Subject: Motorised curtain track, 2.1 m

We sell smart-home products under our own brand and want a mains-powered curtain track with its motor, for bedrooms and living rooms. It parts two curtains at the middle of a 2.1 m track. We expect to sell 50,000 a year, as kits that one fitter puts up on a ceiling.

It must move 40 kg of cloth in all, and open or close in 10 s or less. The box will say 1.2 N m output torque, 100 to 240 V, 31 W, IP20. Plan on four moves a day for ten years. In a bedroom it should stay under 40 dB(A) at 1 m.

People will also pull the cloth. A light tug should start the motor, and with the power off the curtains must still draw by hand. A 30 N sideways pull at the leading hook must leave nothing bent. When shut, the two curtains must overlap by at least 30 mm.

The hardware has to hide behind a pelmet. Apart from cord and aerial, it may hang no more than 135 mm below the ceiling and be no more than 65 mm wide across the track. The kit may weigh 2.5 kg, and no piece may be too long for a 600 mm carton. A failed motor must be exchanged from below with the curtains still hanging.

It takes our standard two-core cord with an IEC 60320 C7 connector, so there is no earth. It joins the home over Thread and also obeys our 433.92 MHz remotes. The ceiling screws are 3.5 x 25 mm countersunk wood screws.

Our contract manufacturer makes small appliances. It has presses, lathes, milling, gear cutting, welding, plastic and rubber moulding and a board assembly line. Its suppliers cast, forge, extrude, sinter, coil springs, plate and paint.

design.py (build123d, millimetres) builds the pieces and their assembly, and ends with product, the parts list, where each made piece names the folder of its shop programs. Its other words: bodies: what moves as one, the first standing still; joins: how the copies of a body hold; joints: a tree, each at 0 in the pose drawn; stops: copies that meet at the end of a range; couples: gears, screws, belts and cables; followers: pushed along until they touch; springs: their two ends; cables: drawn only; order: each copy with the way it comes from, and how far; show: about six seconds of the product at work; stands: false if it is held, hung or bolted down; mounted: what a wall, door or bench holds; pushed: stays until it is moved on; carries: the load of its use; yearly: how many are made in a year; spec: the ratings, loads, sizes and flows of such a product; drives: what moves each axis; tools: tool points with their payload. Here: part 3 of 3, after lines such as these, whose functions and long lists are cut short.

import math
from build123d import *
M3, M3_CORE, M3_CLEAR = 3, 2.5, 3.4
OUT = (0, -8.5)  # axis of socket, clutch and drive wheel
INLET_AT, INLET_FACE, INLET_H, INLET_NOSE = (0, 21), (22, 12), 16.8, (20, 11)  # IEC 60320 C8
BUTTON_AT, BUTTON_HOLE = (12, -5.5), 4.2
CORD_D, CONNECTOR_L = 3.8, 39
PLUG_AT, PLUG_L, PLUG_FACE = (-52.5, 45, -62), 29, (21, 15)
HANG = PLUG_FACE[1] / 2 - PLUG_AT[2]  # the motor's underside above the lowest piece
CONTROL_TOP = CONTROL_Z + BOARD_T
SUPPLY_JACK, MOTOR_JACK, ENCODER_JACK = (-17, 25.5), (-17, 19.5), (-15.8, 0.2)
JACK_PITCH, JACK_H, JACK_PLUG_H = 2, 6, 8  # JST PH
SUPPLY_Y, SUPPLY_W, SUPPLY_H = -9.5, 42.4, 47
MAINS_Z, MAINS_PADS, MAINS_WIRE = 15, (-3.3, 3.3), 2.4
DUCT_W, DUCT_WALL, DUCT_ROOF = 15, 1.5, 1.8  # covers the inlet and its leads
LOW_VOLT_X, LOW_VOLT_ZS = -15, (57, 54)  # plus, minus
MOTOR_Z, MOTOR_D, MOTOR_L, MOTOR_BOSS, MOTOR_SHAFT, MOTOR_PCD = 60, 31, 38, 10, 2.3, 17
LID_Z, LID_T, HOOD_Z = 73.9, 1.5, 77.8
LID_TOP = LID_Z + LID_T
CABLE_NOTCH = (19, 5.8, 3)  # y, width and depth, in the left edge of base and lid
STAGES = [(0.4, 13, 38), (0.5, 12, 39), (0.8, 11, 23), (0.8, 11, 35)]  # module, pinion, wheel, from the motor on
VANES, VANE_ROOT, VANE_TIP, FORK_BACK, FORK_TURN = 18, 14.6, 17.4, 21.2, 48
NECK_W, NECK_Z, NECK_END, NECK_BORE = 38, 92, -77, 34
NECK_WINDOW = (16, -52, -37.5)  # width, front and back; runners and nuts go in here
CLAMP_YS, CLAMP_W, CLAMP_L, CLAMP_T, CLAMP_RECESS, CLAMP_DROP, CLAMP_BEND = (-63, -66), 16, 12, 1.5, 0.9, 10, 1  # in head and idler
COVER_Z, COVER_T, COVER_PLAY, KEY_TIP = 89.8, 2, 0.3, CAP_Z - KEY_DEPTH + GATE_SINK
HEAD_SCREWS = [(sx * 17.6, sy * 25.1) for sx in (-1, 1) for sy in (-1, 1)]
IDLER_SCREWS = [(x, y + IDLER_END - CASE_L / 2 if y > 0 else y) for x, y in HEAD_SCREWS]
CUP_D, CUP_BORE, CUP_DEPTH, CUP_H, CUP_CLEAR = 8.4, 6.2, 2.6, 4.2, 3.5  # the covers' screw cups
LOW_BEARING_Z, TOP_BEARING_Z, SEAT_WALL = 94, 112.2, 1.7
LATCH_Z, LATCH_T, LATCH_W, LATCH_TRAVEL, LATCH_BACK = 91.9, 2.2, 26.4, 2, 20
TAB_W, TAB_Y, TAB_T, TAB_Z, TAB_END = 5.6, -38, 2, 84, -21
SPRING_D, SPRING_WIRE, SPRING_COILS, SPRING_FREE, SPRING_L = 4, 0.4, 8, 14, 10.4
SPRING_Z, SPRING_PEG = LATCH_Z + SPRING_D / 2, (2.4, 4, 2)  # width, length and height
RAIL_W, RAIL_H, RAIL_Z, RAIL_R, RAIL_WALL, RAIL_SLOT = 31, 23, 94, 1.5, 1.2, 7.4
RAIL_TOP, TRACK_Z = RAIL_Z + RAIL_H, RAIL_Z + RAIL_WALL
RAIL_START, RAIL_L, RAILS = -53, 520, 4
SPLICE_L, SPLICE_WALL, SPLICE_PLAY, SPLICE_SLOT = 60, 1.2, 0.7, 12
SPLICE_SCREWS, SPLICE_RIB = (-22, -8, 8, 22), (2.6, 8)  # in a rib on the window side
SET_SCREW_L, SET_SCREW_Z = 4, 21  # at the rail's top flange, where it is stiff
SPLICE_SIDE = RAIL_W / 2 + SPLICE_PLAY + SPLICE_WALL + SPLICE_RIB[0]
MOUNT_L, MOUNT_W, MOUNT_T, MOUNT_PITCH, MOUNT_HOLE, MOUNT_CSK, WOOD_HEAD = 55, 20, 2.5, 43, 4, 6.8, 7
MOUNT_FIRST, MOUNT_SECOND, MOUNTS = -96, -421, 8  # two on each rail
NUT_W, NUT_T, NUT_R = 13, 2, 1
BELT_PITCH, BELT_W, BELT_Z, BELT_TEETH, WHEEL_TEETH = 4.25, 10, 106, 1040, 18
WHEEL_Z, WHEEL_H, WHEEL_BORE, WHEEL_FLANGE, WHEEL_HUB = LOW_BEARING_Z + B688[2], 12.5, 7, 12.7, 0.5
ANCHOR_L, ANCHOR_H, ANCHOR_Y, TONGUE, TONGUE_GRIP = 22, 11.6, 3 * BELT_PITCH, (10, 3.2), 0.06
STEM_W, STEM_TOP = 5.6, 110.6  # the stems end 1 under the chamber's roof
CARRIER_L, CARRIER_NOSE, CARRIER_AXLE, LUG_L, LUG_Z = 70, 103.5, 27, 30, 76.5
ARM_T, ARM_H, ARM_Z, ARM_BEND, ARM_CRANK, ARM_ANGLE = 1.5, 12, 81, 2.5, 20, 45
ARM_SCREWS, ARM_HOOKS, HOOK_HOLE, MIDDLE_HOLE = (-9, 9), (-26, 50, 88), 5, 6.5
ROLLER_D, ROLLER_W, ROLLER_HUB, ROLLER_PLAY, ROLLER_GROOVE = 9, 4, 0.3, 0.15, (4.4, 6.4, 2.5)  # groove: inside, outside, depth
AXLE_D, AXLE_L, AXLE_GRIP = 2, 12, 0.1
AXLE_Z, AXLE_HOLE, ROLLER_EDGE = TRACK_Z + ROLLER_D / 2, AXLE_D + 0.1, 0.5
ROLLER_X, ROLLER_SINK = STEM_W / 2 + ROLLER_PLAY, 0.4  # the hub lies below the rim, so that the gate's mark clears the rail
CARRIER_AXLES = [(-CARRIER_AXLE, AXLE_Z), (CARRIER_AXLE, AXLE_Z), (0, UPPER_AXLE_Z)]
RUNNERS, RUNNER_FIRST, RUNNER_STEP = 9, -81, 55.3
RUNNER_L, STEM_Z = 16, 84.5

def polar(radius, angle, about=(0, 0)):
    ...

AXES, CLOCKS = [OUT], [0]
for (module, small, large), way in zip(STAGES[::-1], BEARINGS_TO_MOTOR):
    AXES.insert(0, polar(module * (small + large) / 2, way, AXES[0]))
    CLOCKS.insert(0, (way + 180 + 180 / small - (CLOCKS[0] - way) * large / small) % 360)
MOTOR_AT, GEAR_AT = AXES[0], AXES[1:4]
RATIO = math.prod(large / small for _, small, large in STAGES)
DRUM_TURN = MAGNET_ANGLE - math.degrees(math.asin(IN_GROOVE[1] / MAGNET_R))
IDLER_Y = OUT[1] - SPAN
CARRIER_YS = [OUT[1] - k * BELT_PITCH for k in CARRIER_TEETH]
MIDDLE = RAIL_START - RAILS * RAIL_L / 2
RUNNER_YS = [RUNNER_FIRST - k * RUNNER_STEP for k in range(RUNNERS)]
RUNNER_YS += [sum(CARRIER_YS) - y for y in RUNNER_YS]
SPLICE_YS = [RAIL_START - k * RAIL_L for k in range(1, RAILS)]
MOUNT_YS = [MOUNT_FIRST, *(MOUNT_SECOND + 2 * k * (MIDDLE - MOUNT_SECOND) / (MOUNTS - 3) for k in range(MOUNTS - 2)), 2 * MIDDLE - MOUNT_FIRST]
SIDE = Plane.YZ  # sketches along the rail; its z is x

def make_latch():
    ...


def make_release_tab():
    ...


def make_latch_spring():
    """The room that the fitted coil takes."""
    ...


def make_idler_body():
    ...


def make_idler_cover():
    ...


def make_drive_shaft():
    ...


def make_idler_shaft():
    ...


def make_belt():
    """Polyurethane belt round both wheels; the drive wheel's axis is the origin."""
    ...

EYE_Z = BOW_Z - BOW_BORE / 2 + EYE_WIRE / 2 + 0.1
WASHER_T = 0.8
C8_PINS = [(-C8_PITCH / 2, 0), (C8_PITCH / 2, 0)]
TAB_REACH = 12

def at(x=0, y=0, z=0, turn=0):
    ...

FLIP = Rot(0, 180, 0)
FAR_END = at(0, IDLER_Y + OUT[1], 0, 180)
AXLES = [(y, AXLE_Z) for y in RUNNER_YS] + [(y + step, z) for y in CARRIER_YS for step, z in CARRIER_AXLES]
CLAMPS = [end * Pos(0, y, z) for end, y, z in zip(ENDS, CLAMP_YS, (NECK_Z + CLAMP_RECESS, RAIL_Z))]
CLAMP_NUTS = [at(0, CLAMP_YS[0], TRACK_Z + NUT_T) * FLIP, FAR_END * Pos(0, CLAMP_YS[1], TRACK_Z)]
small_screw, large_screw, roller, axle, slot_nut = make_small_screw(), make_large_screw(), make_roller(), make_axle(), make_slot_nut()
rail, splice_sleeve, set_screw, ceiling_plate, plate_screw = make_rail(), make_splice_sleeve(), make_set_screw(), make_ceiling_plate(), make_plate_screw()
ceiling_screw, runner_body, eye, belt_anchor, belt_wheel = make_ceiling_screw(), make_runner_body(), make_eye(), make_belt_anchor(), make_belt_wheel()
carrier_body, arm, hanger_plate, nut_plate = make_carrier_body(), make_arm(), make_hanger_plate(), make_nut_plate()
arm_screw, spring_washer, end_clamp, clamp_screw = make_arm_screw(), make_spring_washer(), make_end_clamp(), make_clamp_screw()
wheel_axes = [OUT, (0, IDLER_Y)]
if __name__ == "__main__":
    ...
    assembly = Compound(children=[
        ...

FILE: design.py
        at() * make_latch(),  # Latch-1
        at() * make_release_tab(),  # Release tab-1
        at(0, LATCH_BACK, SPRING_Z) * Rot(-90, 0, 0) * make_latch_spring(),  # Latch spring-1
        at(*OUT, LOW_BEARING_Z, DRUM_TURN) * make_drive_shaft(),  # Drive shaft-1
        at(0, IDLER_Y, LOW_BEARING_Z) * make_idler_shaft(),  # Idler shaft-1
        *[at(*axis, WHEEL_Z, 180 / WHEEL_TEETH) * belt_wheel for axis in wheel_axes],  # Belt wheel
        at(*OUT, BELT_Z) * make_belt(),  # Belt-1
        FAR_END * make_idler_body(),  # Idler body-1
        FAR_END * make_idler_cover(),  # Idler cover-1
        *[at(*place, COVER_Z + CUP_DEPTH) * FLIP * large_screw for place in HEAD_SCREWS],  # Head screw
        *[FAR_END * Pos(*place, NECK_Z + CUP_DEPTH) * FLIP * large_screw for place in IDLER_SCREWS],  # Idler screw
        *[place * end_clamp for place in CLAMPS],  # End clamp
        *[place * Pos(0, 0, -CLAMP_T) * FLIP * clamp_screw for place in CLAMPS],  # Clamp screw
        *[place * slot_nut for place in CLAMP_NUTS + [at(0, y, RAIL_TOP - RAIL_WALL - NUT_T) for y in MOUNT_YS]],  # Slot nut
        *[at(0, RAIL_START - k * RAIL_L, RAIL_Z) * rail for k in range(RAILS)],  # Rail
        *[at(0, y, RAIL_Z) * splice_sleeve for y in SPLICE_YS],  # Splice sleeve
        *[at(RAIL_W / 2 + SET_SCREW_L, y + step, RAIL_Z + SET_SCREW_Z) * Rot(0, 90, 0) * set_screw for y in SPLICE_YS for step in SPLICE_SCREWS],  # Set screw
        *[at(0, y, RAIL_TOP) * ceiling_plate for y in MOUNT_YS],  # Ceiling plate
        *[at(0, y, RAIL_TOP + MOUNT_T - 0.04) * plate_screw for y in MOUNT_YS],  # Plate screw
        *[at(side * MOUNT_PITCH / 2, y, RAIL_TOP) * FLIP * ceiling_screw for y in MOUNT_YS for side in (-1, 1)],  # Ceiling screw
        *[at(0, y) * carrier_body for y in CARRIER_YS],  # Carrier body
        *[at(-STEM_W / 2, y, ARM_Z) * arm for y in CARRIER_YS],  # Arm
        *[at(-ARM_T / 2, y, ARM_Z) * SIDE.location * hanger_plate for y in CARRIER_YS],  # Hanger plate
        *[at(STEM_W / 2 + NUT_T, y, ARM_Z) * SIDE.location * FLIP * nut_plate for y in CARRIER_YS],  # Nut plate
        *[at(-STEM_W / 2 - ARM_T, y + step, ARM_Z) * Rot(0, -90, 0) * spring_washer for y in CARRIER_YS for step in ARM_SCREWS],  # Spring washer
        *[at(-STEM_W / 2 - ARM_T - WASHER_T, y + step, ARM_Z) * Rot(0, -90, 0) * arm_screw for y in CARRIER_YS for step in ARM_SCREWS],  # Arm screw
        *[at(0, y + way * ANCHOR_Y, BELT_Z, turn) * belt_anchor for y, turn in zip(CARRIER_YS, (0, 180)) for way in (-1, 1)],  # Belt anchor
        *[at(0, y) * runner_body for y in RUNNER_YS],  # Runner body
        *[at(0, y, EYE_Z) * eye for y in RUNNER_YS],  # Eye
        *[at(side * ROLLER_X, y, z) * Rot(0, side * 90, 0) * roller for y, z in AXLES for side in (-1, 1)],  # Roller
        *[at(-AXLE_L / 2, y, z) * Rot(0, 90, 0) * axle for y, z in AXLES],  # Axle
    ])


def copies(name, count, first=1):
    return [f"{name}-{k}" for k in range(first, first + count)]


def made(name, material, finish, **more):
    return {name: {"folder": name.lower().replace(" ", "_"), "material": material, "finish": finish, **more}}


def unit(name, bought, material, finish, grams, **more):
    return {name: {"bought": bought, "material": material, "finish": finish, "grams": grams, **more}}


def point(x, y, z):
    return [x, y, HANG + z]


def tapped(d, pitch, start, end):
    return {"male": False, "d": d, "pitch": pitch, "from": list(start), "to": list(end)}


def wire(d, finish, *stations):
    return {"d": d, "finish": finish, "through": [["frame", point(*place), list(way)] for place, way in stations]}


def put(names, way=None, travel=40, **more):
    return {"put": [names] if isinstance(names, str) else names, **({"from": list(way), "travel": travel} if way else {}), **more}


def group(name, *steps):
    return {"group": name, "steps": list(steps)}


def bearing(size, k=1):
    return [f"{size} inner ring-{k}", f"{size} outer ring-{k}"]


def running_gear(k):
    return [f"Axle-{k}", *copies("Roller", 2, 2 * k - 1)]


def press_rollers(k):
    return [put(f"Axle-{k}", RIGHT, 20), put(f"Roller-{2 * k - 1}", LEFT, 10), put(f"Roller-{2 * k}", RIGHT, 10)]


def runner(k):
    return [f"Runner body-{k}", f"Eye-{k}", *running_gear(k)]


def carrier_axles(k):
    first = 2 * RUNNERS + (k - 1) * len(CARRIER_AXLES) + 1
    return range(first, first + len(CARRIER_AXLES))


def carrier(k):
    pairs = [name for piece in ("Belt anchor", "Arm screw", "Spring washer") for name in copies(piece, 2, 2 * k - 1)]
    return [f"Carrier body-{k}", f"Arm-{k}", f"Hanger plate-{k}", f"Nut plate-{k}", *pairs, *(name for a in carrier_axles(k) for name in running_gear(a))]


def build_carrier(k, belt_side):
    return group(f"carrier {k}", put(f"Carrier body-{k}"), *(step for a in carrier_axles(k) for step in press_rollers(a)), put(f"Hanger plate-{k}", DOWN, 20),
                 put(f"Nut plate-{k}", RIGHT, 10), put(f"Arm-{k}", LEFT, 10), put(copies("Spring washer", 2, 2 * k - 1), LEFT, 30),
                 put(copies("Arm screw", 2, 2 * k - 1), LEFT, 30), put(copies("Belt anchor", 2, 2 * k - 1), belt_side, 15))


def slide_in(name, y):
    """Into the rail from its nearer end."""
    return put(name, BACK, RAIL_START - y + 100) if y > MIDDLE else put(name, FRONT, y - 2 * MIDDLE + RAIL_START + 100)


def mount_nuts(*mounts):
    return [slide_in(f"Slot nut-{k + 3}", MOUNT_YS[k]) for k in mounts]


def through_window(name, y, end, drop):
    """Up through the neck window of the head (end 0) or the idler (end 1), and along the rail to y."""
    window = (IDLER_Y + OUT[1] - drop) if end else drop
    return put(name, path=[[0, window - y, 0], [0, 0, -40]])


def wheel_set(k, shaft):
    return group(f"wheel {k}", put(shaft), put(bearing(688, k), UP, 30), put(f"Belt wheel-{k}", UP, 25), put(bearing(695, k + 1), UP, 10))


def hinge(name, axis, z):
    return {"name": name, "type": "hinge", "on": "frame", "moves": name, "at": point(*axis, z), "axis": list(UP)}


def slide(name, y, ends, **more):
    return {"name": name, "type": "slide", "on": "frame", "moves": name, "at": point(0, y, AXLE_Z), "axis": list(BACK), "range": ends, **more}


UP, DOWN, LEFT, RIGHT, FRONT, BACK = (0, 0, 1), (0, 0, -1), (-1, 0, 0), (1, 0, 0), (0, -1, 0), (0, 1, 0)
WHITE, GREY, DARK, BLACK, NATURAL = "#f2f0ee plastic", "#b9babc plastic", "#626060 plastic", "black plastic", "#ebe7dc plastic"
WHITE_PAINT = "#ecebe9 paint"
MOTOR = "brushed DC motor 31 x 38, 24 V 1.1 A, 9500 rpm free, 6300 rpm at 0.024 N m, 7.7 ohm, short duty, suppressed (two chokes, 4.7 nF from each brush to the can), with leads"
SWITCH = "tactile switch 6 x 6 x 7, surface mount, 1.6 N"
CORD_SET = "mains cord set 2 x 0.75 mm2, 800 long, 2.5 A"

STACK_START = CLAMP_YS[0] - NUT_W / 2
OPEN = STACK_START - RUNNERS * RUNNER_L - CARRIER_L / 2 - CARRIER_YS[0] - 1
SHUT = (CARRIER_YS[1] - CARRIER_YS[0] + CARRIER_L) / 2
FEED = WHEEL_TEETH * BELT_PITCH / 360  # mm of belt a degree
RATED, PEAK, RPM = 1.2, 1.5, round(6300 / RATIO)  # 0.024 N m x 63.2 x 0.8 efficiency; the peak is 0.029 N m, at the bridge's 1.3 A
LOAD_KG = 40
PINS = ["Long gear pin-1", *copies("Gear pin", 2)]
HEADERS, PLUGS = ([f"{ways}-way {part}-1" for ways in ("Two", "Three", "Four")] for part in ("header", "plug"))  # supply, motor, light fork
GEARS = ["First gear-1", "Second gear-1", "Third gear-1"]
TRAIN = ["rotor", "first gear", "second gear", "third gear", "output"]
MESHES = ["Pinion-1", *GEARS, "Final gear-1"]
# Each runner can go from its place in the stack at the rail's end to its place in a stack against the shut carrier.
STACKS = [STACK_START - (k + 0.5) * RUNNER_L - RUNNER_YS[k] for k in range(RUNNERS)]
RUNNER_RANGES = [(stack - 1 - OPEN + SHUT, stack) for stack in STACKS]
LEAD_EXIT = polar(MOTOR_D / 2 - 0.5, 155, MOTOR_AT)
PLUG_TOP = CONTROL_TOP + JACK_PLUG_H
RIBBON_X, RIBBON_Z = -20.3, LID_TOP + 5
RUNNER_DROP, NUT_DROP = NECK_WINDOW[1] + ROLLER_D / 2 + 0.5, NECK_WINDOW[1] + NUT_W / 2 + 0.3  # where they pass the neck window
CORD_DROP, CORD_BEND = 380, 12  # the cord's loop
CORD_Y = PLUG_AT[1] - PLUG_L - CORD_BEND

product = {
    "name": "Compact smart curtain track drive",
    "yearly": 50000,
    "pieces": {
        **made("Shell", "PC-ABS V0", WHITE), **made("Cap", "PC-ABS V0", GREY), **made("Bottom plate", "PC-ABS V0", DARK),
        **made("Light pipe", "PC", "clear"), **made("Frame", "PC-ABS V0", BLACK), **made("Duct floor", "PC-ABS V0", BLACK), **made("Motor sleeve", "rubber NBR", "black rubber"),
        **made("Control board", "FR4", "green circuit board"), **made("Supply board", "FR4", "green circuit board"),
        **made("Gearbox base", "PA6-GF30", BLACK), **made("Gearbox lid", "PA6-GF30", BLACK),
        **made("Pinion", "brass C360", "brass"), **made("First gear", "acetal (POM)", NATURAL), **made("Gear bush", "phosphor bronze", "bronze"),
        **made("Second gear", "sintered steel", "steel"), **made("Third gear", "sintered steel", "steel"), **made("Final gear", "sintered steel", "steel"),

        **made("Clutch shaft", "alloy steel 42CrMo4", "steel"), **made("Clutch cam", "sintered stainless steel", "stainless steel"),
        **made("Drag plate", "stainless steel 430", "stainless steel"),
        **made("Clutch drum", "sintered stainless steel", "stainless steel"), **made("Socket", "acetal (POM)", "#d8322a plastic"),
        **made("Head body", "PC-ABS", WHITE), **made("Head cover", "PC-ABS", WHITE), **made("Idler body", "PC-ABS", WHITE), **made("Idler cover", "PC-ABS", WHITE),
        **made("Latch", "acetal (POM)", NATURAL), **made("Release tab", "acetal (POM)", "#8f8d8b plastic"), **made("Latch spring", "stainless spring steel 301", "stainless steel"),
        **made("Drive shaft", "steel C45", "steel"), **made("Idler shaft", "steel C45", "steel"), **made("Belt wheel", "acetal (POM)", NATURAL),
        **made("Rail", "aluminium 6063-T6", WHITE_PAINT),
        **made("Splice sleeve", "aluminium 6063-T6", WHITE_PAINT,
               threads=[tapped(M3, 0.5, (SPLICE_SIDE, y, SET_SCREW_Z), (RAIL_W / 2 + SPLICE_PLAY, y, SET_SCREW_Z)) for y in SPLICE_SCREWS]),
        **made("Ceiling plate", "steel DC01", WHITE_PAINT), **made("Slot nut", "steel DC01", "zinc steel"), **made("End clamp", "steel DC01", "nickel"),
        **made("Carrier body", "acetal (POM)", WHITE), **made("Arm", "steel C45", "nickel"), **made("Hanger plate", "steel DC01", "nickel"),
        **made("Nut plate", "steel DC01", "nickel"), **made("Belt anchor", "acetal (POM)", NATURAL),
        **made("Runner body", "acetal (POM)", WHITE), **made("Roller", "acetal (POM)", WHITE), **made("Eye", "stainless steel 304", "stainless steel"),
        **unit("Motor", MOTOR, "steel", "zinc steel", 112, threads=[tapped(2.5, 0.45, (x, 0, 0), (x, 0, -4)) for x in (-MOTOR_PCD / 2, MOTOR_PCD / 2)]),
        **unit("Motor shaft", MOTOR, "steel", "steel", 0.7),
        # The belt is cut from the roll, and its two ends lie in the far carrier's anchors
        **unit("Belt", f"open timing belt, polyurethane with steel cords, pitch 4.25, 10 wide, cut to {BELT_TEETH} teeth", "TPU", "black rubber", 90, flexible=True),
        "Clutch roller": {"bought": "MAGNET 5x4"},
        **unit("Light fork", "two-channel slotted optical sensor 3.3 V, 3 mm slot, with lead", "PC", BLACK, 1),
        **unit("Inlet", "IEC 60320 C8 appliance inlet, 2.5 A 250 V, with sleeved solder lugs", "PA6", WHITE, 4),
        **unit("Cord connector", f"IEC 60320 C7 connector of a {CORD_SET}", "PVC", WHITE, 25),
        **unit("Wall plug", f"two-blade mains plug, GB 1002, 250 V, of a {CORD_SET}", "PVC", WHITE, 25),
        **unit("Grommet", "rubber grommet for a 4 mm hole, 1 mm bore, 1 mm panel", "rubber", WHITE, 0.1),
        **unit("Antenna", "433 MHz wire antenna with sleeve", "PVC", WHITE, 0.6, flexible=True),
        **unit("USB socket", "USB-C receptacle, upright, board mount", "stainless steel", "stainless steel", 0.8),
        **unit("Switch", SWITCH, "PA6", BLACK, 0.25), **unit("Button", SWITCH, "POM", BLACK, 0.058),
        **unit("Two-way header", "JST PH header, 2 ways, 2 A", "PA6", NATURAL, 0.15), **unit("Two-way plug", "JST PH plug, 2 ways, 2 A", "PA6", NATURAL, 0.15),
        **unit("Three-way header", "JST PH header, 3 ways, 2 A", "PA6", NATURAL, 0.2), **unit("Three-way plug", "JST PH plug, 3 ways, 2 A", "PA6", NATURAL, 0.2),
        **unit("Four-way header", "JST PH header, 4 ways", "PA6", NATURAL, 0.25), **unit("Four-way plug", "JST PH plug, 4 ways", "PA6", NATURAL, 0.25),
        **unit("Spring washer", "spring lock washer M3, DIN 127 B, 3.1 x 6.2 x 0.8", "steel", "nickel", 0.14),
        **{f"{size} {ring} ring": {"bought": f"BEARING {size}"} for size in (684, 695, 688, 6802) for ring in ("inner", "outer")},
        **{name: {"bought": "TAPPING 2.2x9.5"} for name in ("Deck screw", "Post screw", "Lid screw")}, "Cap screw": {"bought": "TAPPING 2.2x13"},
        **{name: {"bought": "TAPPING 2.9x9.5"} for name in ("Head screw", "Idler screw")},
        # Motor, clamp and plate screws come with a locking patch on the thread
        "Ceiling screw": {"bought": "WOOD 3.5x25", "finish": "zinc steel"}, "Motor screw": {"bought": "ISO7045 M2.5x5"}, "Clamp screw": {"bought": "ISO7045 M3x6"},
        "Arm screw": {"bought": "ISO7045 M3x10"}, "Plate screw": {"bought": "ISO10642 M3x6", "finish": "zinc steel"}, "Set screw": {"bought": "ISO4026 M3x4", "finish": "zinc steel"},
        "Gear pin": {"bought": "ISO2338 2.5x16"}, "Long gear pin": {"bought": "ISO2338 2.5x20"}, "Axle": {"bought": "ISO2338 2x12"},
    },
    "bodies": {
        "frame": [],
        "rotor": ["Motor shaft-1", "Pinion-1"],
        "first gear": ["First gear-1"], "second gear": ["Second gear-1", "Gear bush-1"], "third gear": ["Third gear-1", "Gear bush-2"],
        "output": ["Final gear-1", "Clutch shaft-1", "Clutch cam-1", *copies("Clutch roller", 2), "Clutch drum-1", "Socket-1", "Drive shaft-1", "Belt wheel-1",
                   "684 inner ring-1", *copies("695 inner ring", 2), "688 inner ring-1", "6802 inner ring-1"],
        "idler": ["Idler shaft-1", "Belt wheel-2", "695 inner ring-3", "688 inner ring-2"],
        # Axles turn in the stems with their rollers, and eyes swing in their bows
        "near carrier": carrier(1), "far carrier": carrier(2),
        **{f"runner {k}": runner(k) for k in range(1, 2 * RUNNERS + 1)},
        "latch": ["Latch-1", "Release tab-1"],
        "button": ["Button-1"],
    },
    "joins": [
        ["Pinion-1", "Motor shaft-1", "press"], ["Final gear-1", "Clutch shaft-1", "press"], ["Clutch cam-1", "Clutch shaft-1", "press"],
        ["Socket-1", "Clutch drum-1", "press"], ["Belt wheel-1", "Drive shaft-1", "press"], ["Belt wheel-2", "Idler shaft-1", "press"],
        *[[pin, "Gearbox base-1", "press"] for pin in PINS], ["Drag plate-1", "Gearbox lid-1", "press"], ["Gear bush-1", "Second gear-1", "press"], ["Gear bush-2", "Third gear-1", "press"],
        ["684 outer ring-1", "Gearbox base-1", "press"], ["695 outer ring-1", "Gearbox lid-1", "press"],
        ["695 outer ring-2", "Head body-1", "press"], ["695 outer ring-3", "Idler body-1", "press"],
        ["688 outer ring-1", "Head cover-1", "press"], ["688 outer ring-2", "Idler cover-1", "press"],
        ["684 inner ring-1", "Clutch shaft-1", "press"], ["695 inner ring-1", "Clutch shaft-1", "press"], ["6802 inner ring-1", "Socket-1", "press"],
        *[[f"{size} inner ring-{k}", shaft, "press"] for size, k, shaft in ((688, 1, "Drive shaft-1"), (695, 2, "Drive shaft-1"), (688, 2, "Idler shaft-1"), (695, 3, "Idler shaft-1"))],
        ["Release tab-1", "Latch-1", "press"], ["Light pipe-1", "Bottom plate-1", "press"], ["Motor sleeve-1", "Motor-1", "press"],
        ["Cord connector-1", "Inlet-1", "press"],  # its sprung contacts grip the pins, and a hand pulls it out
        *[[part, "Control board-1", "solder"] for part in ("Switch-1", "USB socket-1", "Antenna-1", *HEADERS)],
        # The plugs are held by their contacts and a friction lock
        *[[*pair, "press"] for pair in zip(PLUGS, HEADERS)],
        *[[roller, f"Axle-{k}", "press"] for k in range(1, len(AXLES) + 1) for roller in running_gear(k)[1:]],
        *[[anchor, f"Carrier body-{k}", "press"] for k in (1, 2) for anchor in copies("Belt anchor", 2, 2 * k - 1)],
        *[[f"Eye-{k}", f"Runner body-{k}", "linked"] for k in range(1, 2 * RUNNERS + 1)],
    ],
    "joints": [
        {**hinge("output", OUT, BELT_Z), "range": [SHUT / FEED, OPEN / FEED]},
        *[hinge(name, axis, LID_Z) for name, axis in zip(TRAIN[:-1], AXES)],
        hinge("idler", (0, IDLER_Y), BELT_Z),
        slide("near carrier", CARRIER_YS[0], [SHUT, OPEN]), slide("far carrier", CARRIER_YS[1], [-OPEN, -SHUT]),
        *[slide(f"runner {k + 1}", RUNNER_YS[k], list(RUNNER_RANGES[k])) for k in range(RUNNERS)],
        *[slide(f"runner {RUNNERS + k + 1}", RUNNER_YS[RUNNERS + k], [-end for end in RUNNER_RANGES[k][::-1]]) for k in range(RUNNERS)],
        {"name": "latch", "type": "slide", "on": "frame", "moves": "latch", "at": point(0, TAB_Y, LATCH_Z), "axis": list(BACK), "range": [0, LATCH_TRAVEL]},
        {"name": "button", "type": "slide", "on": "frame", "moves": "button", "at": point(*BUTTON_AT, 0.5), "axis": list(UP), "range": [0, 0.25]},
    ],
    "stops": [{"joint": "latch", "at": 0, "between": ["Latch-1", "Head body-1"]}, {"joint": "latch", "at": LATCH_TRAVEL, "between": ["Release tab-1", "Head body-1"]}],
    "couples": [
        *[{"follows": TRAIN[k], "drive": TRAIN[k + 1], "ratio": -STAGES[k][2] / STAGES[k][1], "between": MESHES[k:k + 2]} for k in (3, 2, 1, 0)],
        {"follows": "idler", "drive": "output", "between": ["Belt wheel-2", "Belt wheel-1"], "belt": "Belt-1"},
        *[{"follows": name, "drive": "output", "ratio": way * FEED, "between": [anchor, "Belt wheel-1"], "belt": "Belt-1"}
          for name, way, first in (("near carrier", 1, 1), ("far carrier", -1, 3)) for anchor in copies("Belt anchor", 2, first)],
    ],
    # A carrier pushes its runners together, and the cloth draws them apart again; without the cloth they stay stacked
    "followers": [
        {"joint": f"runner {side * RUNNERS + k}", "pushed": True,
         "between": [f"Runner body-{side * RUNNERS + k}", f"Carrier body-{side + 1}" if k == RUNNERS else f"Runner body-{side * RUNNERS + k + 1}"]}
        for side in (0, 1) for k in range(RUNNERS, 0, -1)],
    "springs": [{"copy": "Latch spring-1", "from": ["latch", point(0, LATCH_BACK, SPRING_Z)], "to": ["frame", point(0, LATCH_BACK + SPRING_L, SPRING_Z)]}],
    "drives": [{"joint": "output", "by": ["Motor-1", "Motor shaft-1"], "rated": RATED, "peak": PEAK, "speed": 6 * RPM, "brake": False}],
    "tools": [{"on": f"Arm-{k + 1}", "at": point(-STEM_W / 2 - ARM_CRANK, y + ARM_HOOKS[1], ARM_Z), "payload_kg": LOAD_KG / (2 * RUNNERS + 2)} for k, y in enumerate(CARRIER_YS)],
    "carries": [{"on": [*copies("Eye", 2 * RUNNERS), *copies("Arm", 2)], "newtons": 10 * LOAD_KG}],
    # The two wires are double insulated, and lie with the inlet's lugs in the frame's duct; no metal that can be touched needs an earth (class II).
    # 24 V, 1.1 A (1.35 A peak): supply board, red and black wires, J1 of the control board; it feeds the motor bridge and the 3.3 V converter.
    # Motor: DRV8870 bridge, limited to 1.3 A by its shunt, J2, two leads. No brake and no stop button: a stall cuts the bridge.
    # J1 has two ways and J2 three, with the motor on the outer two, so that the supply's plug and the motor's can't change places.
    # 3.3 V, 0.4 A: Thread module, 433 MHz receiver with the wire antenna, lamp, button, and the light fork through J3 and a four-core ribbon.
    "cables": [
        wire(CORD_D, WHITE, ((*INLET_AT, -CONNECTOR_L), DOWN), ((*INLET_AT, -CORD_DROP), DOWN), ((PLUG_AT[0] / 2, (INLET_AT[1] + CORD_Y) / 2, -CORD_DROP - 28), (-0.95, -0.31, 0)),
             ((PLUG_AT[0], CORD_Y, -CORD_DROP), UP), ((PLUG_AT[0], CORD_Y, PLUG_AT[2] - CORD_BEND), UP), ((PLUG_AT[0], PLUG_AT[1] - PLUG_L, PLUG_AT[2]), BACK)),
        *[wire(MAINS_WIRE, colour, ((x, INLET_AT[1] - TAB_REACH, MAINS_Z), FRONT), ((math.copysign(DUCT_W / 2 - 1.6, x), 1, MAINS_Z), FRONT), ((pad_x, SUPPLY_Y, MAINS_Z), FRONT))
          for (x, _), pad_x, colour in zip(C8_PINS, MAINS_PADS, ("brown plastic", "blue plastic"))],
        *[wire(1.2, colour, ((LOW_VOLT_X, SUPPLY_Y, z), BACK), ((LOW_VOLT_X, 12, z), BACK),
               ((SUPPLY_JACK[0] + dx, SUPPLY_JACK[1], z - 16), DOWN), ((SUPPLY_JACK[0] + dx, SUPPLY_JACK[1], PLUG_TOP), DOWN))
          for z, dx, colour in zip(LOW_VOLT_ZS, (-1, 1), ("red plastic", BLACK))],
        *[wire(1.2, colour, ((*LEAD_EXIT, MOTOR_Z - MOTOR_L + up), (*polar(1, 155), 0)), ((MOTOR_JACK[0] + dx, MOTOR_JACK[1], PLUG_TOP), DOWN))
          for up, dx, colour in ((2, JACK_PITCH, "red plastic"), (3.4, -JACK_PITCH, BLACK))],
        wire(0.8, "grey plastic", ((*polar(FORK_BACK - 1.5, 171.5 + FORK_TURN, OUT), RIBBON_Z), (*polar(1, 90 + FORK_TURN), 0)), ((RIBBON_X, -12, RIBBON_Z), BACK),
             ((RIBBON_X, CABLE_NOTCH[0] - 6, RIBBON_Z), BACK), ((-21, CABLE_NOTCH[0], LID_TOP), DOWN), ((-21, CABLE_NOTCH[0], MOTOR_Z - 2), DOWN),
             ((ENCODER_JACK[0] - 2, ENCODER_JACK[1], PLUG_TOP + 12), DOWN), ((*ENCODER_JACK, PLUG_TOP), DOWN)),
    ],
    "order": [
        *[group(f"runner {k}", put(f"Runner body-{k}"), *press_rollers(k), put(f"Eye-{k}", in_place="opened")) for k in range(1, 2 * RUNNERS + 1)],
        build_carrier(1, RIGHT), build_carrier(2, LEFT), wheel_set(1, "Drive shaft-1"), wheel_set(2, "Idler shaft-1"),
        group("control", put("Control board-1"), put(["Switch-1", "Button-1"], DOWN, 10), put("USB socket-1", DOWN, 10),
              put(HEADERS, UP, 10)),
        group("geared motor", put(["Motor-1", "Motor shaft-1"]), put("Pinion-1", UP, 10), put("Motor sleeve-1", DOWN, 20)),
        group("second stage", put("Second gear-1"), put("Gear bush-1", DOWN, 10)), group("third stage", put("Third gear-1"), put("Gear bush-2", DOWN, 10)),
        group("clutch input", put("Clutch shaft-1"), put("Final gear-1", DOWN, 15)),
        group("lid", put("Gearbox lid-1"), put(bearing(695), UP, 15), put("Drag plate-1", UP, 10)),
        group("clutch output", put("Clutch drum-1"), put("Socket-1", UP, 10), put(bearing(6802), UP, 10)),
        # The gearbox is greased, closed and run in on its own; two screws outside its case take it off the electronics again
        group("gearbox", put("Gearbox base-1"), put(PINS, UP, 25), put(bearing(684), UP, 20), put("@geared motor", DOWN, 25), put(copies("Motor screw", 2), UP, 25),
              put("@clutch input", UP, 25), put("@third stage", UP, 25), put("First gear-1", UP, 20), put("@second stage", UP, 20), put("@lid", UP, 20),
              put("Clutch cam-1", UP, 10), put(copies("Clutch roller", 2), UP, 10), put("@clutch output", UP, 15),
              put("Light fork-1", (*polar(1, FORK_TURN - 90), 0), 20), put(copies("Lid screw", 2), UP, 25)),
        group("motor unit", put("Bottom plate-1"), put("Grommet-1", in_place="threaded"),  # squeezed into its hole
              put("Light pipe-1", UP, 25), put("@control", UP, 25), put("Inlet-1", UP, 25),
              put("Duct floor-1", FRONT, 45),  # under the inlet's lugs
              put("Antenna-1", in_place="threaded"), put("Frame-1", UP, 25), put(copies("Deck screw", 2), UP, 60), put("Supply board-1", UP, 55),
              put("@gearbox", UP, 50), put(copies("Post screw", 2), UP, 30), put(PLUGS, path=[[0, 0, 6], [-20, 0, 0]]),
              put("Shell-1", UP, 100), put("Cap-1", UP, 20), put(copies("Cap screw", 4), UP, 25)),
        group("sprung latch", put("Latch-1"), put("Latch spring-1", BACK, 15)),
        # Each rail takes its two nuts before a sleeve's key shuts its top slot
        put("Rail-2"), *mount_nuts(3, 2),
        put("Splice sleeve-1", BACK, SPLICE_L), put("Splice sleeve-2", FRONT, SPLICE_L),
        put("Rail-1", BACK, SPLICE_L), *mount_nuts(1, 0), put("Rail-3", FRONT, SPLICE_L), *mount_nuts(4, 5),
        put("Splice sleeve-3", FRONT, SPLICE_L), put("Rail-4", FRONT, SPLICE_L), *mount_nuts(6, 7),
        put(copies("Set screw", 12), RIGHT, 10),
        put(copies("Ceiling plate", MOUNTS), UP, 10), put(copies("Plate screw", MOUNTS), UP, 15),
        # The open belt is threaded through the bare rail, which leaves it a bight of 100 mm at either end in turn. There, in the open, its ends are laid
        # in the far carrier's anchors and its other run in the near one's, and each carrier is drawn in with it
        *[slide_in(f"@carrier {k + 1}", y) for k, y in enumerate(CARRIER_YS)], put("Belt-1", in_place="threaded"),
        # The housings slide over the closed loop onto their stops, which leaves it 5.5 mm slack, and the wheels enter it from below
        put("Head body-1", BACK, 95), put("Idler body-1", FRONT, 95), put("@wheel 1", DOWN, 45), put("@wheel 2", DOWN, 35),
        put("Release tab-1", path=[[0, NECK_WINDOW[2] - TAB_END - 1, 0], [0, 0, -20]]), put("@sprung latch", DOWN, 30),
        put(["Head cover-1", "Idler cover-1"], DOWN, 30), put([*copies("Head screw", 4), *copies("Idler screw", 4)], DOWN, 30),
        *[through_window(f"@runner {end * RUNNERS + k + 1}", RUNNER_YS[end * RUNNERS + k], end, RUNNER_DROP) for end in (0, 1) for k in range(RUNNERS - 1, -1, -1)],
        *[through_window(f"Slot nut-{end + 1}", nut.position.Y, end, NUT_DROP) for end, nut in enumerate(CLAMP_NUTS)],
        # The idler end is drawn outward until the belt is taut, and its clamp is screwed up; it has 0 to 6 mm of way, and one tooth of belt is 2.1
        put(copies("End clamp", 2), DOWN, 20), put(copies("Clamp screw", 2), DOWN, 30),
        # The far carrier is slid along by hand, out from under a ceiling plate
        put(copies("Ceiling screw", 2 * MOUNTS), DOWN, 60, aside={name: [0, 32 * BELT_PITCH, 0] for name in carrier(2)}),
        put("@motor unit", DOWN, 30, aside={"Latch-1": [0, LATCH_TRAVEL, 0], "Release tab-1": [0, LATCH_TRAVEL, 0]}),
        put("Cord connector-1", DOWN, 25), put("Wall plug-1", FRONT, 25),
    ],
    "show": [{"move": {"output": OPEN / FEED}, "seconds": 2.9, "steady": True}, {"move": {"output": SHUT / FEED}, "seconds": 6.4, "steady": True}],
    "stands": False,
    "mounted": [*copies("Ceiling plate", MOUNTS), *copies("Ceiling screw", 2 * MOUNTS), "Wall plug-1"],
    "spec": {
        "grams": 2100,  # an estimate for the whole kit
        "volts": 230, "watts": 31, "ip": 20,  # from the mains at rated load, for the 7 seconds of a move
        "work": [{"drive": "output", "by": "motor", "out": "near carrier", "travel": round(OPEN - SHUT), "newtons": 40, "rated": 1000 * RATED}],
        "loads": [{"joint": "output", "newton_metres": RATED}],
    },
}
